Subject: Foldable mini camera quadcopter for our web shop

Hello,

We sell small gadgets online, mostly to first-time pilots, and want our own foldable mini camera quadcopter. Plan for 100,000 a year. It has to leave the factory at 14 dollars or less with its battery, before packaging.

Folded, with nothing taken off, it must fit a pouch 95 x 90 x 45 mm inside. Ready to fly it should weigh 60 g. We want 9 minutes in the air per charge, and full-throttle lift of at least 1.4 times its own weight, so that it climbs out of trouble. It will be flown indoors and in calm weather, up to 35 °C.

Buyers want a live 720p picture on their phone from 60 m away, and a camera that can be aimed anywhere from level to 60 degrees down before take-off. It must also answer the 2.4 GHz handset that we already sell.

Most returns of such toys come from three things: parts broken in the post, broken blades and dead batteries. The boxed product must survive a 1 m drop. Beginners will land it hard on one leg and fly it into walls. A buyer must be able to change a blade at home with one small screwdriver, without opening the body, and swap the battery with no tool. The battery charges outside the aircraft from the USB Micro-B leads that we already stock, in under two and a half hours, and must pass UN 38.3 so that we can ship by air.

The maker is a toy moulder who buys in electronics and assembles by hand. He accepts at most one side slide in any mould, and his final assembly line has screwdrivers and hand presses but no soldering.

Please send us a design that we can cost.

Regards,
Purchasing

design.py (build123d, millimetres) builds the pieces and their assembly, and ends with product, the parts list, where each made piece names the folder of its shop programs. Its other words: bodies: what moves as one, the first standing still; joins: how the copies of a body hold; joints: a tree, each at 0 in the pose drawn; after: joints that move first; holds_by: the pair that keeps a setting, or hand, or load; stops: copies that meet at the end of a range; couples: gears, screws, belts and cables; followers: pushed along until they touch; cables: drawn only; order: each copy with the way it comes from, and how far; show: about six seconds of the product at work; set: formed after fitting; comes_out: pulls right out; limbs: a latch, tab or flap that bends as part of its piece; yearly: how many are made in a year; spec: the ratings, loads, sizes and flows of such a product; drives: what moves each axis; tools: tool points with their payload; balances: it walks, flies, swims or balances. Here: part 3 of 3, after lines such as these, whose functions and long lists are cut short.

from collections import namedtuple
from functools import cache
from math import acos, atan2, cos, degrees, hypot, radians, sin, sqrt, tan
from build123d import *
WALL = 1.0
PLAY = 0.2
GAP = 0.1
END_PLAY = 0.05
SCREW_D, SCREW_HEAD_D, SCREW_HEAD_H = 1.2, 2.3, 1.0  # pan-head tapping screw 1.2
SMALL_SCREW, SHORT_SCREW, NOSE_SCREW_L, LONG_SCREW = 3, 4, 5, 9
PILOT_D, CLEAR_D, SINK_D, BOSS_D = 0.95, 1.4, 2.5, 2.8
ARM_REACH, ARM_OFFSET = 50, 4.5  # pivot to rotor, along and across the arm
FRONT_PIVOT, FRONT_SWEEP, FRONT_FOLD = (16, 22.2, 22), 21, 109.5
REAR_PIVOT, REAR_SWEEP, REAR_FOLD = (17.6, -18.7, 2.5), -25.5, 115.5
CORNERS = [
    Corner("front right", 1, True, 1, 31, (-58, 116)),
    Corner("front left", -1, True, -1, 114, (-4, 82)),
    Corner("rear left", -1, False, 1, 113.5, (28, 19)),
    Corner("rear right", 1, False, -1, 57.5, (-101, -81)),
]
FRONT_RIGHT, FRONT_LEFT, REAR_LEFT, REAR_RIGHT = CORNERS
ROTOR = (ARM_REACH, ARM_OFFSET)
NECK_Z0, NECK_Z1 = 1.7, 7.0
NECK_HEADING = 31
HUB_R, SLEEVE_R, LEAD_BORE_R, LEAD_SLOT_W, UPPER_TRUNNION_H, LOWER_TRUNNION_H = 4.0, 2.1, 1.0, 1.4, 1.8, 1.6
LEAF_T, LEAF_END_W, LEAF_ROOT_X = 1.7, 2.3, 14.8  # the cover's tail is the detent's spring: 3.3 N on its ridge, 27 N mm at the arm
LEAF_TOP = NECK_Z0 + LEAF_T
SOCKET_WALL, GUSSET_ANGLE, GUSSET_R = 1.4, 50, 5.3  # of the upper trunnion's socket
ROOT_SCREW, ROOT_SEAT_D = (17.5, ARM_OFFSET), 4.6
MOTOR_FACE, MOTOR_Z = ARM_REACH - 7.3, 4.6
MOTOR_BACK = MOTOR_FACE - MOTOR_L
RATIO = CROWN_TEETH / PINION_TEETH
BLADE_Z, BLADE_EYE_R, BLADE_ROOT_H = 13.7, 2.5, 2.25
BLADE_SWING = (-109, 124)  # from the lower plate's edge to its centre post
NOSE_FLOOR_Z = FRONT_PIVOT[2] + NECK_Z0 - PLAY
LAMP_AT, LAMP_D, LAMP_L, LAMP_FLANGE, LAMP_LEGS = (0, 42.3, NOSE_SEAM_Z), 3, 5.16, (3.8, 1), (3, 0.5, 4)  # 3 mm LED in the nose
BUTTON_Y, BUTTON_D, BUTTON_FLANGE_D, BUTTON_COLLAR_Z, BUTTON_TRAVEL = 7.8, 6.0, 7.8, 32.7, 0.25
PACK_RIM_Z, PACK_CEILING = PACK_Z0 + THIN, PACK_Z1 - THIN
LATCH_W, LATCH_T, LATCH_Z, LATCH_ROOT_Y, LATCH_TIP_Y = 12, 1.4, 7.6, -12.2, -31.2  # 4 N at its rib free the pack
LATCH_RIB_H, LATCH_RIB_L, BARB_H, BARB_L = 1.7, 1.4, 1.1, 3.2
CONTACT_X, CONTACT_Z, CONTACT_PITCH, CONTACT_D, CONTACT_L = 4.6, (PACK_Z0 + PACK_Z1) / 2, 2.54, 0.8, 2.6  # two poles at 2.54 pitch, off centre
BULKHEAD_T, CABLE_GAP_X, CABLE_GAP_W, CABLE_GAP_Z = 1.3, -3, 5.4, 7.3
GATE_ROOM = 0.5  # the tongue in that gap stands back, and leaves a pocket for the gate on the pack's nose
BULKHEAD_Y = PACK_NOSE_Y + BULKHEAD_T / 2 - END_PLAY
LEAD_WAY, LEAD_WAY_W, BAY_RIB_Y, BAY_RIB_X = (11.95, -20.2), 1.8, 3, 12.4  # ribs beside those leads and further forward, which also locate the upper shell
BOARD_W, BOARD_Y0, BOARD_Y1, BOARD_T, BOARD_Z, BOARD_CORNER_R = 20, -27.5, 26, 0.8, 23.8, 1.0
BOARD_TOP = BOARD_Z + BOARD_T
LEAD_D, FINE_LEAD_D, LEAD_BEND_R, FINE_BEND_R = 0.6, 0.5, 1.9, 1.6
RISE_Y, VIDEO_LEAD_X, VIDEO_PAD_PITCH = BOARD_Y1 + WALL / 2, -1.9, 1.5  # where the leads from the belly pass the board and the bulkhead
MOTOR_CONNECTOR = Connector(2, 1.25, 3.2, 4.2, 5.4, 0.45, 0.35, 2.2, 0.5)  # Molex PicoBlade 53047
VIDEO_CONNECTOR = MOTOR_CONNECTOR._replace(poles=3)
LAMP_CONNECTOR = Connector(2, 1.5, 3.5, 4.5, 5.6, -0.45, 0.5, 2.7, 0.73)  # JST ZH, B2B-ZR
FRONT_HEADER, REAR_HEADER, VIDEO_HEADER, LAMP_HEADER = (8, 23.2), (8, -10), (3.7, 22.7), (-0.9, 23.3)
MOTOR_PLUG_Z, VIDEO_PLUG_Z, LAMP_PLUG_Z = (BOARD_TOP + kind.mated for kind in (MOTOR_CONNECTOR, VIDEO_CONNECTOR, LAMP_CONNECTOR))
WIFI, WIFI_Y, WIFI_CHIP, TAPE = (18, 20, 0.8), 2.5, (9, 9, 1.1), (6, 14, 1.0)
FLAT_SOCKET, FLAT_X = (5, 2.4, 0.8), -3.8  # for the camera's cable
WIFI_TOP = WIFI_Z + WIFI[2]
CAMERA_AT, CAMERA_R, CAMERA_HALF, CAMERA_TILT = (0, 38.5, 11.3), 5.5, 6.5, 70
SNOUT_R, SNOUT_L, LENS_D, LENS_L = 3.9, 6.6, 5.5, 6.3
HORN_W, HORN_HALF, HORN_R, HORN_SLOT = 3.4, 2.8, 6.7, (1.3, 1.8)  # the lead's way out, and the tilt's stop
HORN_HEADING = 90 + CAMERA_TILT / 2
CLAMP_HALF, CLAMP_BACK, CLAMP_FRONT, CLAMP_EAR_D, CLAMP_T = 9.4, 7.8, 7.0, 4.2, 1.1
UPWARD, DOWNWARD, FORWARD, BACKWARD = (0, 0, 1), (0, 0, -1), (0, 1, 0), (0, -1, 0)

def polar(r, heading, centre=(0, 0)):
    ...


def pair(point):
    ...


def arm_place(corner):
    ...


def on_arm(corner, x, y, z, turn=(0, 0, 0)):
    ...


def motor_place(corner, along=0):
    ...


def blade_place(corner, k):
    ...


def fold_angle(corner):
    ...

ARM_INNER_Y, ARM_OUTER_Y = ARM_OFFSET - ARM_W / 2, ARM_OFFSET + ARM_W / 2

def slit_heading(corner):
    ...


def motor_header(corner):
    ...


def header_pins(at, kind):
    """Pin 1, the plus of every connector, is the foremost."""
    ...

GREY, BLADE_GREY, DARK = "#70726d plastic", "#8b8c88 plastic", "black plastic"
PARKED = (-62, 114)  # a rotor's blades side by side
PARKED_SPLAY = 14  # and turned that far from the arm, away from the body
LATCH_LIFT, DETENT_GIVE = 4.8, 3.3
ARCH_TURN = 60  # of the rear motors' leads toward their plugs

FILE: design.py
# 716 motor: 0.7 N mm an ampere. Hover takes 0.9 A with the rotor at 8,000 rpm; full throttle on a sagging cell 1.4 A at 10,000 rpm, for 27 g of lift.
MOTOR_RATED, MOTOR_PEAK, MOTOR_RPM, GEAR_EFFICIENCY = 0.00061, 0.00092, 33500, 0.85


def copies(corner):
    """The names of a corner's copies."""
    k, hand = CORNERS.index(corner), "A" if corner.hand > 0 else "B"
    row = 0 if corner.front else 1
    names = {piece: f"{piece}-{k + 1}" for piece in ("Motor", "Motor shaft", "Pinion", "Crown gear", "Rotor shaft", "Lower hub", "Upper hub", "Lead socket", "Lead plug")}
    for piece, count in (("Bush", 2), ("Motor cord", 2), ("Cover screw", 3), ("Blade screw", 2)):
        names[piece] = [f"{piece}-{count * k + i + 1}" for i in range(count)]
    return names | {"Arm": f"Arm {hand}-{row + 1}", "Cover": f"{'Front' if corner.front else 'Rear'} cover {hand}-1",
                    "Blade": [f"Blade {hand}-{2 * row + i + 1}" for i in (0, 1)]}


def arm_point(corner, x, y, z):
    return tuple(on_arm(corner, x, y, z).position)


def arm_way(corner, heading=0):
    return tuple(on_arm(corner, *polar(1, heading), 0).position - arm_place(corner).position)


def blades_at(corner, swings):
    return {f"{corner.name} blade {k + 1}": swings[k] - corner.blades[k] for k in (0, 1)}


def parked(corner):
    """Joint values that lay a rotor's blades back along its arm."""
    heading = arm_place(corner).orientation.Z + 180 - corner.hand * (PARKED_SPLAY + PARKED[0])
    return blades_at(corner, PARKED) | {f"{corner.name} rotor": corner.hand * (heading - corner.hub) % 360}


def folded_first(corner):
    """The blades are parked before an arm folds, and the rear arm clears the way for the front leg."""
    rear = next(c for c in CORNERS if c.side == corner.side and not c.front)
    return parked(corner) | (parked(rear) | {f"{rear.name} arm": REAR_FOLD} if corner.front else {})


def corner_joints(corner):
    name, spin = corner.name, (0, 0, corner.hand)
    yield {"name": f"{name} arm", "type": "hinge", "on": "body", "moves": f"{name} arm", "at": arm_point(corner, 0, 0, MOTOR_Z), "axis": (0, 0, -corner.hand),
           "range": [0, fold_angle(corner)], "after": folded_first(corner), "holds_by": [f"{name} detent", "Lower shell-1"]}
    yield {"name": f"{name} rotor", "type": "hinge", "on": f"{name} arm", "moves": f"{name} rotor", "at": arm_point(corner, *ROTOR, MOTOR_Z), "axis": spin}
    yield {"name": f"{name} motor", "type": "hinge", "on": f"{name} arm", "moves": f"{name} motor", "at": tuple(motor_place(corner).position), "axis": arm_way(corner)}
    for k in (0, 1):
        other = f"{name} blade {2 - k}"
        yield {"name": f"{name} blade {k + 1}", "type": "hinge", "on": f"{name} rotor", "moves": f"{name} blade {k + 1}", "axis": spin,
               "at": tuple((blade_place(corner, k) * Pos(0, 0, BLADE_ROOT_H / 2)).position), "range": [end - corner.blades[k] for end in BLADE_SWING],
               "after": {other: -corner.blades[1 - k]}, "holds_by": "load"}  # flung out by the spin


def corner_bodies(corner):
    n, name = copies(corner), corner.name
    return {f"{name} arm": [n["Arm"], n["Cover"], n["Motor"], *n["Motor cord"], *n["Bush"], *n["Cover screw"]], f"{name} motor": [n["Motor shaft"], n["Pinion"]],
            f"{name} rotor": [n["Rotor shaft"], n["Crown gear"], n["Lower hub"], n["Upper hub"], *n["Blade screw"]],
            f"{name} blade 1": n["Blade"][:1], f"{name} blade 2": n["Blade"][1:]}


def corner_joins(corner):
    n = copies(corner)
    return [[n["Bush"][0], n["Arm"], "press"], [n["Bush"][1], n["Cover"], "press"], [n["Pinion"], n["Motor shaft"], "press"],
            [n["Crown gear"], n["Rotor shaft"], "press"], [n["Lower hub"], n["Rotor shaft"], "press"]]


def corner_stops(corner):
    n = copies(corner)
    return [*[{"joint": f"{corner.name} arm", "at": at, "between": [n["Arm"], "Lower shell-1"]} for at in (0, fold_angle(corner))],
            *[{"joint": f"{corner.name} blade {k + 1}", "at": end - corner.blades[k], "between": [n["Blade"][k], n["Lower hub"]]} for k in (0, 1) for end in BLADE_SWING]]


def detent(corner):
    sides = sorted(corner.hand * y for y in (ARM_INNER_Y, ARM_OUTER_Y))
    return {"name": f"{corner.name} detent", "of": copies(corner)["Cover"], "box": [[0, sides[0], 0], [LEAF_ROOT_X - GAP, sides[1], LEAF_TOP + GAP]],
            "at": arm_point(corner, LEAF_ROOT_X, ARM_OFFSET, LEAF_TOP), "axis": tuple(Vector(0, 0, 1).cross(Vector(arm_way(corner)))), "range": [0, DETENT_GIVE]}


def into_plug(pin_at, plug_z, arriving, rise=LEAD_BEND_R):
    """A lead's last bend, from level down into its plug."""
    mouth = Vector(*pin_at, plug_z)
    return [["body", tuple(mouth - Vector(arriving) * LEAD_BEND_R + Vector(0, 0, rise)), arriving], ["body", tuple(mouth), DOWNWARD]]


def motor_lead(corner, pin_number):
    """From the motor's end cap along the arm, up through the pivot and into its plug. Pin 1 takes the plus lead, white or red."""
    on, r, run_z, pole = f"{corner.name} arm", LEAD_BEND_R, MOTOR_Z, 1 if pin_number == 1 else -1
    x, y, z = arm_place(corner).position
    inward, across, slit = (-corner.side, 0, 0), pole * corner.side * corner.hand, Vector(polar(1, slit_heading(corner)))
    apart = Vector(polar(pole * (LEAD_D + END_PLAY) / 2, slit_heading(corner) - 90 * corner.side))
    pin_at, over = header_pins(motor_header(corner), MOTOR_CONNECTOR)[pin_number - 1], Vector(x, y, z + NECK_Z1 + UPPER_TRUNNION_H + LEAD_D - END_PLAY) + apart
    way = [[on, arm_point(corner, at, ARM_OFFSET + across * out, run_z), arm_way(corner, 180)] for at, out in ((MOTOR_BACK, BOSS_D / 2), (ROOT_SCREW[0], ROOT_SEAT_D / 2))]
    way += [[on, arm_point(corner, *polar(across * LEAD_D / 2, NECK_HEADING + 90, polar(out, NECK_HEADING)), run_z), arm_way(corner, NECK_HEADING + 180)] for out in (HUB_R, r)]
    way += [[on, tuple(Vector(x, y, z + run_z + r) + apart), UPWARD], ["body", tuple(over - Vector(0, 0, r)), UPWARD], ["body", tuple(over + slit * r), tuple(slit)]]
    if corner.front:
        out = over + slit * (SLEEVE_R + SOCKET_WALL + LEAD_D)
        way += [["body", tuple(out), inward], *into_plug(pin_at, MOTOR_PLUG_Z, tuple((Vector(*pin_at, out.Z) - out).normalized()))]
    else:  # up the channel outside the bay's skirt, then forward in a slack arch
        way_x, way_y = corner.side * LEAD_WAY[0], LEAD_WAY[1] + pole * (LEAD_D + GAP) / 2
        way += [["body", (way_x + corner.side * r, way_y, over.Z), inward], ["body", (way_x, way_y, over.Z + r), UPWARD], ["body", (way_x, way_y, BOARD_Z), UPWARD],
                ["body", (way_x, pin_at[1] - 2 * r, MOTOR_PLUG_Z - r / 2), (0, 0.7, 0.7)], *into_plug(pin_at, MOTOR_PLUG_Z, (*polar(1, 90 + corner.side * ARCH_TURN), 0), r - GAP)]
    colour = ("white", "black") if corner.hand > 0 else ("red", "blue")
    return {"d": LEAD_D, "finish": f"{colour[pin_number - 1]} plastic", "through": way}


def belly_run(x, rise_x):
    """Under the roof's tongue, and up between the flight board and the hull's front wall."""
    return [["body", (x, BULKHEAD_Y + GATE_ROOM, CABLE_GAP_Z - WALL / 2), (0, 1, 0.15)], ["body", (rise_x, RISE_Y, CONTACT_Z + 2), UPWARD], ["body", (rise_x, RISE_Y, BOARD_Z), UPWARD]]


def video_lead(k):
    """From its pad at the module's front edge to the plug; the three arch one over the other."""
    pin_at, apart = header_pins(VIDEO_HEADER, VIDEO_CONNECTOR)[k], k * (FINE_LEAD_D + GAP)
    pad = ["body", (k * VIDEO_PAD_PITCH - WALL / 2, WIFI_Y + WIFI[1] / 2 - WALL, WIFI_TOP + FINE_LEAD_D / 2), FORWARD]
    arch = ["body", (pin_at[0] + apart, max(RISE_Y, pin_at[1] + LEAD_BEND_R + FINE_BEND_R), VIDEO_PLUG_Z), UPWARD]
    return [pad, *belly_run(VIDEO_LEAD_X + apart, pin_at[0] + apart), arch, *into_plug(pin_at, VIDEO_PLUG_Z, BACKWARD, FINE_BEND_R + k * FINE_LEAD_D)]


def lamp_lead(k):
    leg = pair(((LAMP_LEGS[0] - LAMP_LEGS[1]) / 2, LAMP_AT[1] - LAMP_LEGS[2], LAMP_AT[2]))[k]
    return [["body", leg, BACKWARD], *into_plug(header_pins(LAMP_HEADER, LAMP_CONNECTOR)[k], LAMP_PLUG_Z, BACKWARD, LEAD_BEND_R + k * FINE_LEAD_D)]

def camera_lead():
    """From its socket on the video module, and over the clamp in a slack loop."""
    over_z, drop_y = NOSE_FLOOR_Z + CLAMP_T + 0.7, CAMERA_AT[1] - WALL
    horn = lambda r: ["camera", (0, *polar(r, HORN_HEADING, CAMERA_AT[1:])), (0, *polar(-1, HORN_HEADING))]
    return {"d": 0.3, "finish": "#c8781e plastic", "through": [
        ["body", (FLAT_X, WIFI_Y + WIFI[1] / 2, WIFI_TOP + FLAT_SOCKET[2] / 2), FORWARD], *belly_run(FLAT_X, 0), ["body", (0, RISE_Y + 1.5, over_z), FORWARD],
        ["body", (0, drop_y - 1.5, over_z), FORWARD], ["body", (0, drop_y, over_z - 1.5), DOWNWARD], horn(HORN_R), horn(CAMERA_R - 2)]}


def put(names, way=UPWARD, travel=12):
    return {"put": [names] if isinstance(names, str) else list(names), "from": way, "travel": travel}


def group(name, first, *steps):
    return {"group": name, "steps": [{"put": [first] if isinstance(first, str) else first}, *steps]}


def corner_groups(corner):
    n, name = copies(corner), corner.name
    return [group(f"{name} motor", [n["Motor"], n["Motor shaft"]], put(n["Pinion"], arm_way(corner), 5)),
            group(f"{name} shaft", n["Crown gear"], put(n["Rotor shaft"])),
            group(f"{name} cover", n["Cover"], put(n["Bush"][1])),
            # the hub is pressed on while the arm is open, with the shaft's foot on an anvil and no pinion in mesh
            group(f"{name} arm", n["Arm"], put(n["Bush"][0], DOWNWARD), put(f"@{name} shaft", DOWNWARD, 18), put(n["Lower hub"]), put(f"@{name} motor", DOWNWARD),
                  put(n["Motor cord"], DOWNWARD), put(f"@{name} cover", DOWNWARD), put(n["Cover screw"], DOWNWARD))]


def blade_steps(corner):
    n = copies(corner)
    return [put(n["Blade"][0]), put(n["Blade"][1]), put(n["Upper hub"]), put(n["Blade screw"])]


def moulded(name, material="ABS", finish=GREY):
    return {name: {"folder": name.lower().replace(" ", "_"), "material": material, "finish": finish}}


def every(values):
    return {joint: value for corner in CORNERS for joint, value in values(corner).items()}


MOTOR_NAME = "coreless brushed motor 716, 7 x 16.5 mm, knurled 1 mm shaft, 3.7 V 1.5 A, 50000 rpm"
SWITCH_NAME = "tactile push switch 4.5 x 4.5 x 9 mm, 3.2 N, 12 V 50 mA"
SOCKETS, PLUGS = ([*[f"Lead {kind}-{k + 1}" for k in range(len(CORNERS))], f"Video {kind}-1", f"Lamp {kind}-1"] for kind in ("socket", "plug"))
TURNS = 3 * 360

product = {
    "name": "Folding mini camera quadcopter",
    "yearly": 100000,
    "balances": True,
    "pieces": {
        **{name: piece for made in ("Lower shell", "Upper shell", "Button", "Bay roof", "Arm A", "Arm B", "Front cover A", "Front cover B", "Rear cover A", "Rear cover B",
                                    "Upper hub", "Pack case", "Camera right", "Camera left", "Camera clamp") for name, piece in moulded(made).items()},
        "Pack lid": moulded("Pack lid")["Pack lid"] | {"set": True},
        **moulded("Lower hub", "PA6"), **moulded("Blade A", "PP", BLADE_GREY), **moulded("Blade B", "PP", BLADE_GREY),
        **moulded("Pinion", "PA6", "white plastic"), **moulded("Crown gear", "acetal (POM)", "white plastic"),
        "Rotor shaft": {"folder": "rotor_shaft", "material": "stainless steel 304", "finish": "stainless steel"},
        "Flight board": {"folder": "flight_board", "material": "FR4", "finish": "green plastic"},
        "Protection board": {"folder": "protection_board", "material": "FR4", "finish": "green plastic"},
        "Motor": {"bought": MOTOR_NAME, "material": "steel", "finish": "nickel", "grams": 2.9},
        "Motor shaft": {"bought": MOTOR_NAME, "material": "steel", "finish": "steel", "grams": 0.12},
        "Motor cord": {"bought": "silicone cord 1.5, 50 Shore A, cut to length", "material": "silicone", "finish": "white plastic", "grams": 0.01},
        "Bush": {"bought": "oil-filled flanged bronze bush 1.5 x 2.5 x 2", "material": "bronze", "finish": "bronze", "grams": 0.05},
        "Cell": {"bought": "lithium polymer pouch cell 851840, 3.7 V 550 mAh 20C", "finish": "aluminium", "grams": 13},
        "Cell tape": {"bought": "double-sided foam tape 12 x 24", "material": "foam", "finish": DARK, "grams": 0.03},
        "Pack socket": {"bought": "battery socket, 2 poles at 2.54 mm, 8 A, surface mount", "finish": DARK, "grams": 0.2},
        "Pack plug": {"bought": "battery plug, 2 poles at 2.54 mm, 8 A, right angle, board mount", "finish": DARK, "grams": 0.4},
        "Charge socket": {"bought": "USB Micro-B receptacle, 5 V 1.8 A, surface mount", "finish": "steel", "grams": 0.2},
        **{f"{use} {kind}": {"bought": f"wire-to-board {kind}, {poles} poles at 1.25 mm, keyed, 2 A", "finish": "white plastic", "grams": grams * poles}
           for use, poles in (("Lead", 2), ("Video", 3)) for kind, grams in (("socket", 0.025), ("plug", 0.02))},
        "Lamp socket": {"bought": "wire-to-board socket JST B2B-ZR, 2 poles at 1.5 mm, keyed, 1 A", "finish": "white plastic", "grams": 0.06},
        "Lamp plug": {"bought": "wire-to-board plug JST ZHR-2, 2 poles at 1.5 mm, keyed, 1 A", "finish": "white plastic", "grams": 0.04},
        "Nose lamp": {"bought": "white LED 3 mm, 3 V 20 mA, on leads", "finish": "clear", "grams": 0.1},
        "Switch": {"bought": SWITCH_NAME, "finish": "steel", "grams": 0.12},
        "Switch knob": {"bought": SWITCH_NAME, "finish": DARK, "grams": 0.04},
        "Barometer foam": {"bought": "self-adhesive open-cell foam pad 5 x 5 x 3", "material": "foam", "finish": DARK, "grams": 0.01},
        "Radio aerial": {"bought": "insulated wire 0.5, 2.4 GHz aerial", "material": "copper", "finish": "white plastic", "grams": 0.02},
        "Video aerial": {"bought": "insulated wire 0.5, 2.4 GHz aerial", "material": "copper", "finish": "white plastic", "grams": 0.02},
        "Module tape": {"bought": "double-sided foam tape 6 x 14", "material": "foam", "finish": DARK, "grams": 0.02},
        "Video module": {"bought": "Wi-Fi video module 720p, 3.7 V 1 W", "finish": "green plastic", "grams": 1.8},
        "Camera module": {"bought": "wide-angle camera module 720p, 8 x 8 mm, with flat cable", "finish": DARK, "grams": 0.5},
        "O-ring": {"bought": "ORING 3x1.5"},
        **{f"{name} screw": {"bought": f"TAPPING {SCREW_D}x{length}"}
           for name, length in (("Board", SMALL_SCREW), ("Cover", SHORT_SCREW), ("Roof", SHORT_SCREW), ("Nose", NOSE_SCREW_L), ("Tail", LONG_SCREW), ("Shoulder", LONG_SCREW))},
        "Blade screw": {"bought": f"TAPPING {SCREW_D}x{SMALL_SCREW}", "finish": "blackened steel"},
    },
    "bodies": {
        "body": ["Lower shell-1", "Upper shell-1"],
        **every(corner_bodies),
        "camera": ["Camera right-1", "Camera left-1", "Camera module-1", "O-ring-1", "O-ring-2"],
        "pack": ["Pack case-1", "Pack lid-1", "Cell-1", "Cell tape-1", "Protection board-1", "Pack socket-1", "Charge socket-1"],
        "button": ["Button-1", "Switch knob-1"],
    },
    "joins": [
        *[join for corner in CORNERS for join in corner_joins(corner)],
        ["Pack lid-1", "Pack case-1", "weld"],  # ultrasonically
        ["Cell tape-1", "Pack case-1", "glue"], ["Cell tape-1", "Cell-1", "glue"],
        *[[name, "Protection board-1", "solder"] for name in ("Pack socket-1", "Charge socket-1", "Cell-1")],
        *[[name, "Flight board-1", "solder"] for name in ("Switch-1", "Radio aerial-1", "Pack plug-1", *SOCKETS)],
        *[[plug, socket, "press"] for plug, socket in zip(PLUGS, SOCKETS)],
        ["Button-1", "Switch knob-1", "press"], ["Barometer foam-1", "Flight board-1", "glue"],
        ["Module tape-1", "Lower shell-1", "glue"], ["Module tape-1", "Video module-1", "glue"], ["Video aerial-1", "Video module-1", "solder"],
        ["Camera right-1", "Camera left-1", "glue"],
        ["O-ring-1", "Camera right-1", "press"], ["O-ring-2", "Camera left-1", "press"],  # slipped on, and held by their squeeze in the seats
    ],
    "joints": [
        *[joint for corner in CORNERS for joint in corner_joints(corner)],
        {"name": "camera tilt", "type": "hinge", "on": "body", "moves": "camera", "at": CAMERA_AT, "axis": (-1, 0, 0), "range": [0, CAMERA_TILT], "holds_by": ["O-ring-1", "Lower shell-1"]},
        {"name": "pack", "type": "slide", "on": "body", "moves": "pack", "at": (0, 0, CONTACT_Z), "axis": BACKWARD, "range": [0, 50], "comes_out": True,
         "after": {"pack latch": LATCH_LIFT}, "holds_by": ["pack latch", "Lower shell-1"]},
        {"name": "button", "type": "slide", "on": "body", "moves": "button", "at": (0, BUTTON_Y, BOARD_TOP), "axis": DOWNWARD, "range": [0, BUTTON_TRAVEL],
         "holds_by": ["Switch-1", "Switch knob-1"]},
    ],
    "stops": [
        *[stop for corner in CORNERS for stop in corner_stops(corner)],
        *[{"joint": "camera tilt", "at": at, "between": ["Camera right-1", "Camera clamp-1"]} for at in (0, CAMERA_TILT)],
        {"joint": "pack", "at": 0, "between": ["Pack lid-1", "Lower shell-1"]},
        {"joint": "button", "at": BUTTON_TRAVEL, "between": ["Switch knob-1", "Switch-1"]},
    ],
    "couples": [{"follows": f"{c.name} motor", "drive": f"{c.name} rotor", "ratio": c.hand * RATIO, "between": [copies(c)["Pinion"], copies(c)["Crown gear"]]} for c in CORNERS],
    "limbs": [
        *[detent(corner) for corner in CORNERS],
        {"name": "pack latch", "of": "Pack lid-1", "box": [[-LATCH_W / 2 - PLAY, LATCH_TIP_Y - PLAY, LATCH_Z - 2 * LATCH_RIB_H], [LATCH_W / 2 + PLAY, LATCH_ROOT_Y, PACK_RIM_Z]],
         "at": [0, LATCH_ROOT_Y, LATCH_Z + LATCH_T / 2], "axis": [-1, 0, 0], "range": [0, LATCH_LIFT]},
    ],
    "followers": [{"joint": f"{c.name} detent", "between": [f"{c.name} detent", "Lower shell-1"], "toward": -1} for c in CORNERS],
    "drives": [{"joint": f"{c.name} rotor", "by": [copies(c)["Motor"], copies(c)["Motor shaft"]], "rated": MOTOR_RATED * RATIO * GEAR_EFFICIENCY,
                "peak": MOTOR_PEAK * RATIO * GEAR_EFFICIENCY, "speed": 6 * MOTOR_RPM / RATIO, "brake": False} for c in CORNERS],
    "tools": [{"on": "Camera module-1", "at": (0, CAMERA_AT[1] + LENS_L, CAMERA_AT[2]), "payload_kg": 0}],
    # Rails. VBAT: 3.7 V from the cell's tabs through the protection board, its socket and the flight board's plug; 3 A in hover, 6 A at full throttle.
    #              A step to full throttle starts at 8 A. The pack cuts off at 11 A, its cell's rating, and its fuse (10 A) backs that up.
    #        +3V0: 3.0 V 60 mA from the flight board's regulator, for controller, radio, inertial sensor, barometer and tail lights.
    #        VBUS: 5 V 0.3 A from a USB lead into the pack's own socket and 4.2 V charger, with the pack taken out; it is full in about two hours.
    # Motors: each on VBAT through a low-side MOSFET (5.7 A) with a freewheel diode and a shunt, by two 30 AWG leads through its arm's pivot and a keyed plug;
    #         1.4 A at full throttle. The controller reads the shunts, and stops all four within 0.1 s of a stall (5 A).
    # Video module: VBAT through a high-side MOSFET, ground and a serial line by three leads and a plug, 0.27 A. Camera: its flat cable to the video module.
    # Nose lamp: 10 mA from VBAT through a low-side MOSFET, by two leads and a plug of its own series. Inertial sensor and barometer: I2C on the flight board. No brakes, encoders or fans.
    # Stop: the button's switch tells the controller, which lets all four gates fall, cuts the video module and sleeps; pulling the pack cuts everything.
    "cables": [
        *[motor_lead(corner, pin_number) for corner in CORNERS for pin_number in (1, 2)],
        *[{"d": FINE_LEAD_D, "finish": f"{colour} plastic", "through": video_lead(k)} for k, colour in enumerate(("red", "yellow", "black"))],
        *[{"d": FINE_LEAD_D, "finish": f"{colour} plastic", "through": lamp_lead(k)} for k, colour in enumerate(("red", "black"))],
        camera_lead(),
    ],
    "order": [
        *[step for corner in CORNERS for step in corner_groups(corner)],
        group("camera", "Camera left-1", put("Camera module-1", (1, 0, 0)), put("Camera right-1", (1, 0, 0)), put("O-ring-1", (1, 0, 0)), put("O-ring-2", (-1, 0, 0))),
        group("video", "Video module-1", put("Video aerial-1", DOWNWARD), put("Module tape-1", DOWNWARD)),
        group("flight board", "Flight board-1", put(["Switch-1", "Switch knob-1"]), put(SOCKETS), put("Pack plug-1", DOWNWARD), put("Radio aerial-1"),
              put("Barometer foam-1"), put("Button-1")),
        # the cell's tabs are soldered to the board in the open, and both go into the case together
        group("cell", "Protection board-1", put(["Pack socket-1", "Charge socket-1"], FORWARD), put("Cell-1", BACKWARD), put("Cell tape-1")),
        group("pack", "Pack case-1", put("@cell", DOWNWARD, 14), put("Pack lid-1", DOWNWARD)),
        {"put": ["Lower shell-1"]},
        put("@video", travel=28), put("@camera", travel=26), put("Camera clamp-1", travel=20), put("Nose lamp-1"),
        *[put(f"@{corner.name} arm", travel=32) for corner in CORNERS],
        put("Bay roof-1", travel=24), put(["Roof screw-1", "Roof screw-2"]),  # over the camera's cable and the video module's leads, and inside the rear motors' leads
        put("@flight board", travel=20), put(["Board screw-1", "Board screw-2"]),
        put(PLUGS),  # a motor's crimped leads pass its pivot before they get their plug
        put("Upper shell-1", travel=28), put([f"{name} screw-{k}" for name in ("Tail", "Shoulder", "Nose") for k in (1, 2)], DOWNWARD, 28),
        *[step for corner in CORNERS for step in blade_steps(corner)],
        put("@pack", BACKWARD, 52),
    ],
    "show": [
        {"move": {"button": BUTTON_TRAVEL}, "seconds": 0.2},
        {"move": {"button": 0} | every(lambda c: blades_at(c, (0, 0)) | {f"{c.name} rotor": 180}), "light": True, "seconds": 0.6},
        {"move": {"camera tilt": CAMERA_TILT} | every(lambda c: {f"{c.name} rotor": TURNS}), "seconds": 2, "steady": True},
        {"move": {"camera tilt": 0} | every(lambda c: parked(c) | {f"{c.name} rotor": parked(c)[f"{c.name} rotor"] + TURNS}), "seconds": 0.9},
        {"move": {f"{c.name} arm": REAR_FOLD for c in (REAR_LEFT, REAR_RIGHT)}, "seconds": 0.9},
        {"move": {f"{c.name} arm": FRONT_FOLD for c in (FRONT_LEFT, FRONT_RIGHT)}, "seconds": 0.9},
        {"move": {f"{c.name} arm": 0 for c in (FRONT_LEFT, FRONT_RIGHT)}, "seconds": 0.6},
        {"move": {f"{c.name} arm": 0 for c in (REAR_LEFT, REAR_RIGHT)}, "seconds": 0.6},
    ],
    "spec": {"grams": 60, "volts": 3.7, "watts": 11, "run_hours": 0.15},
}
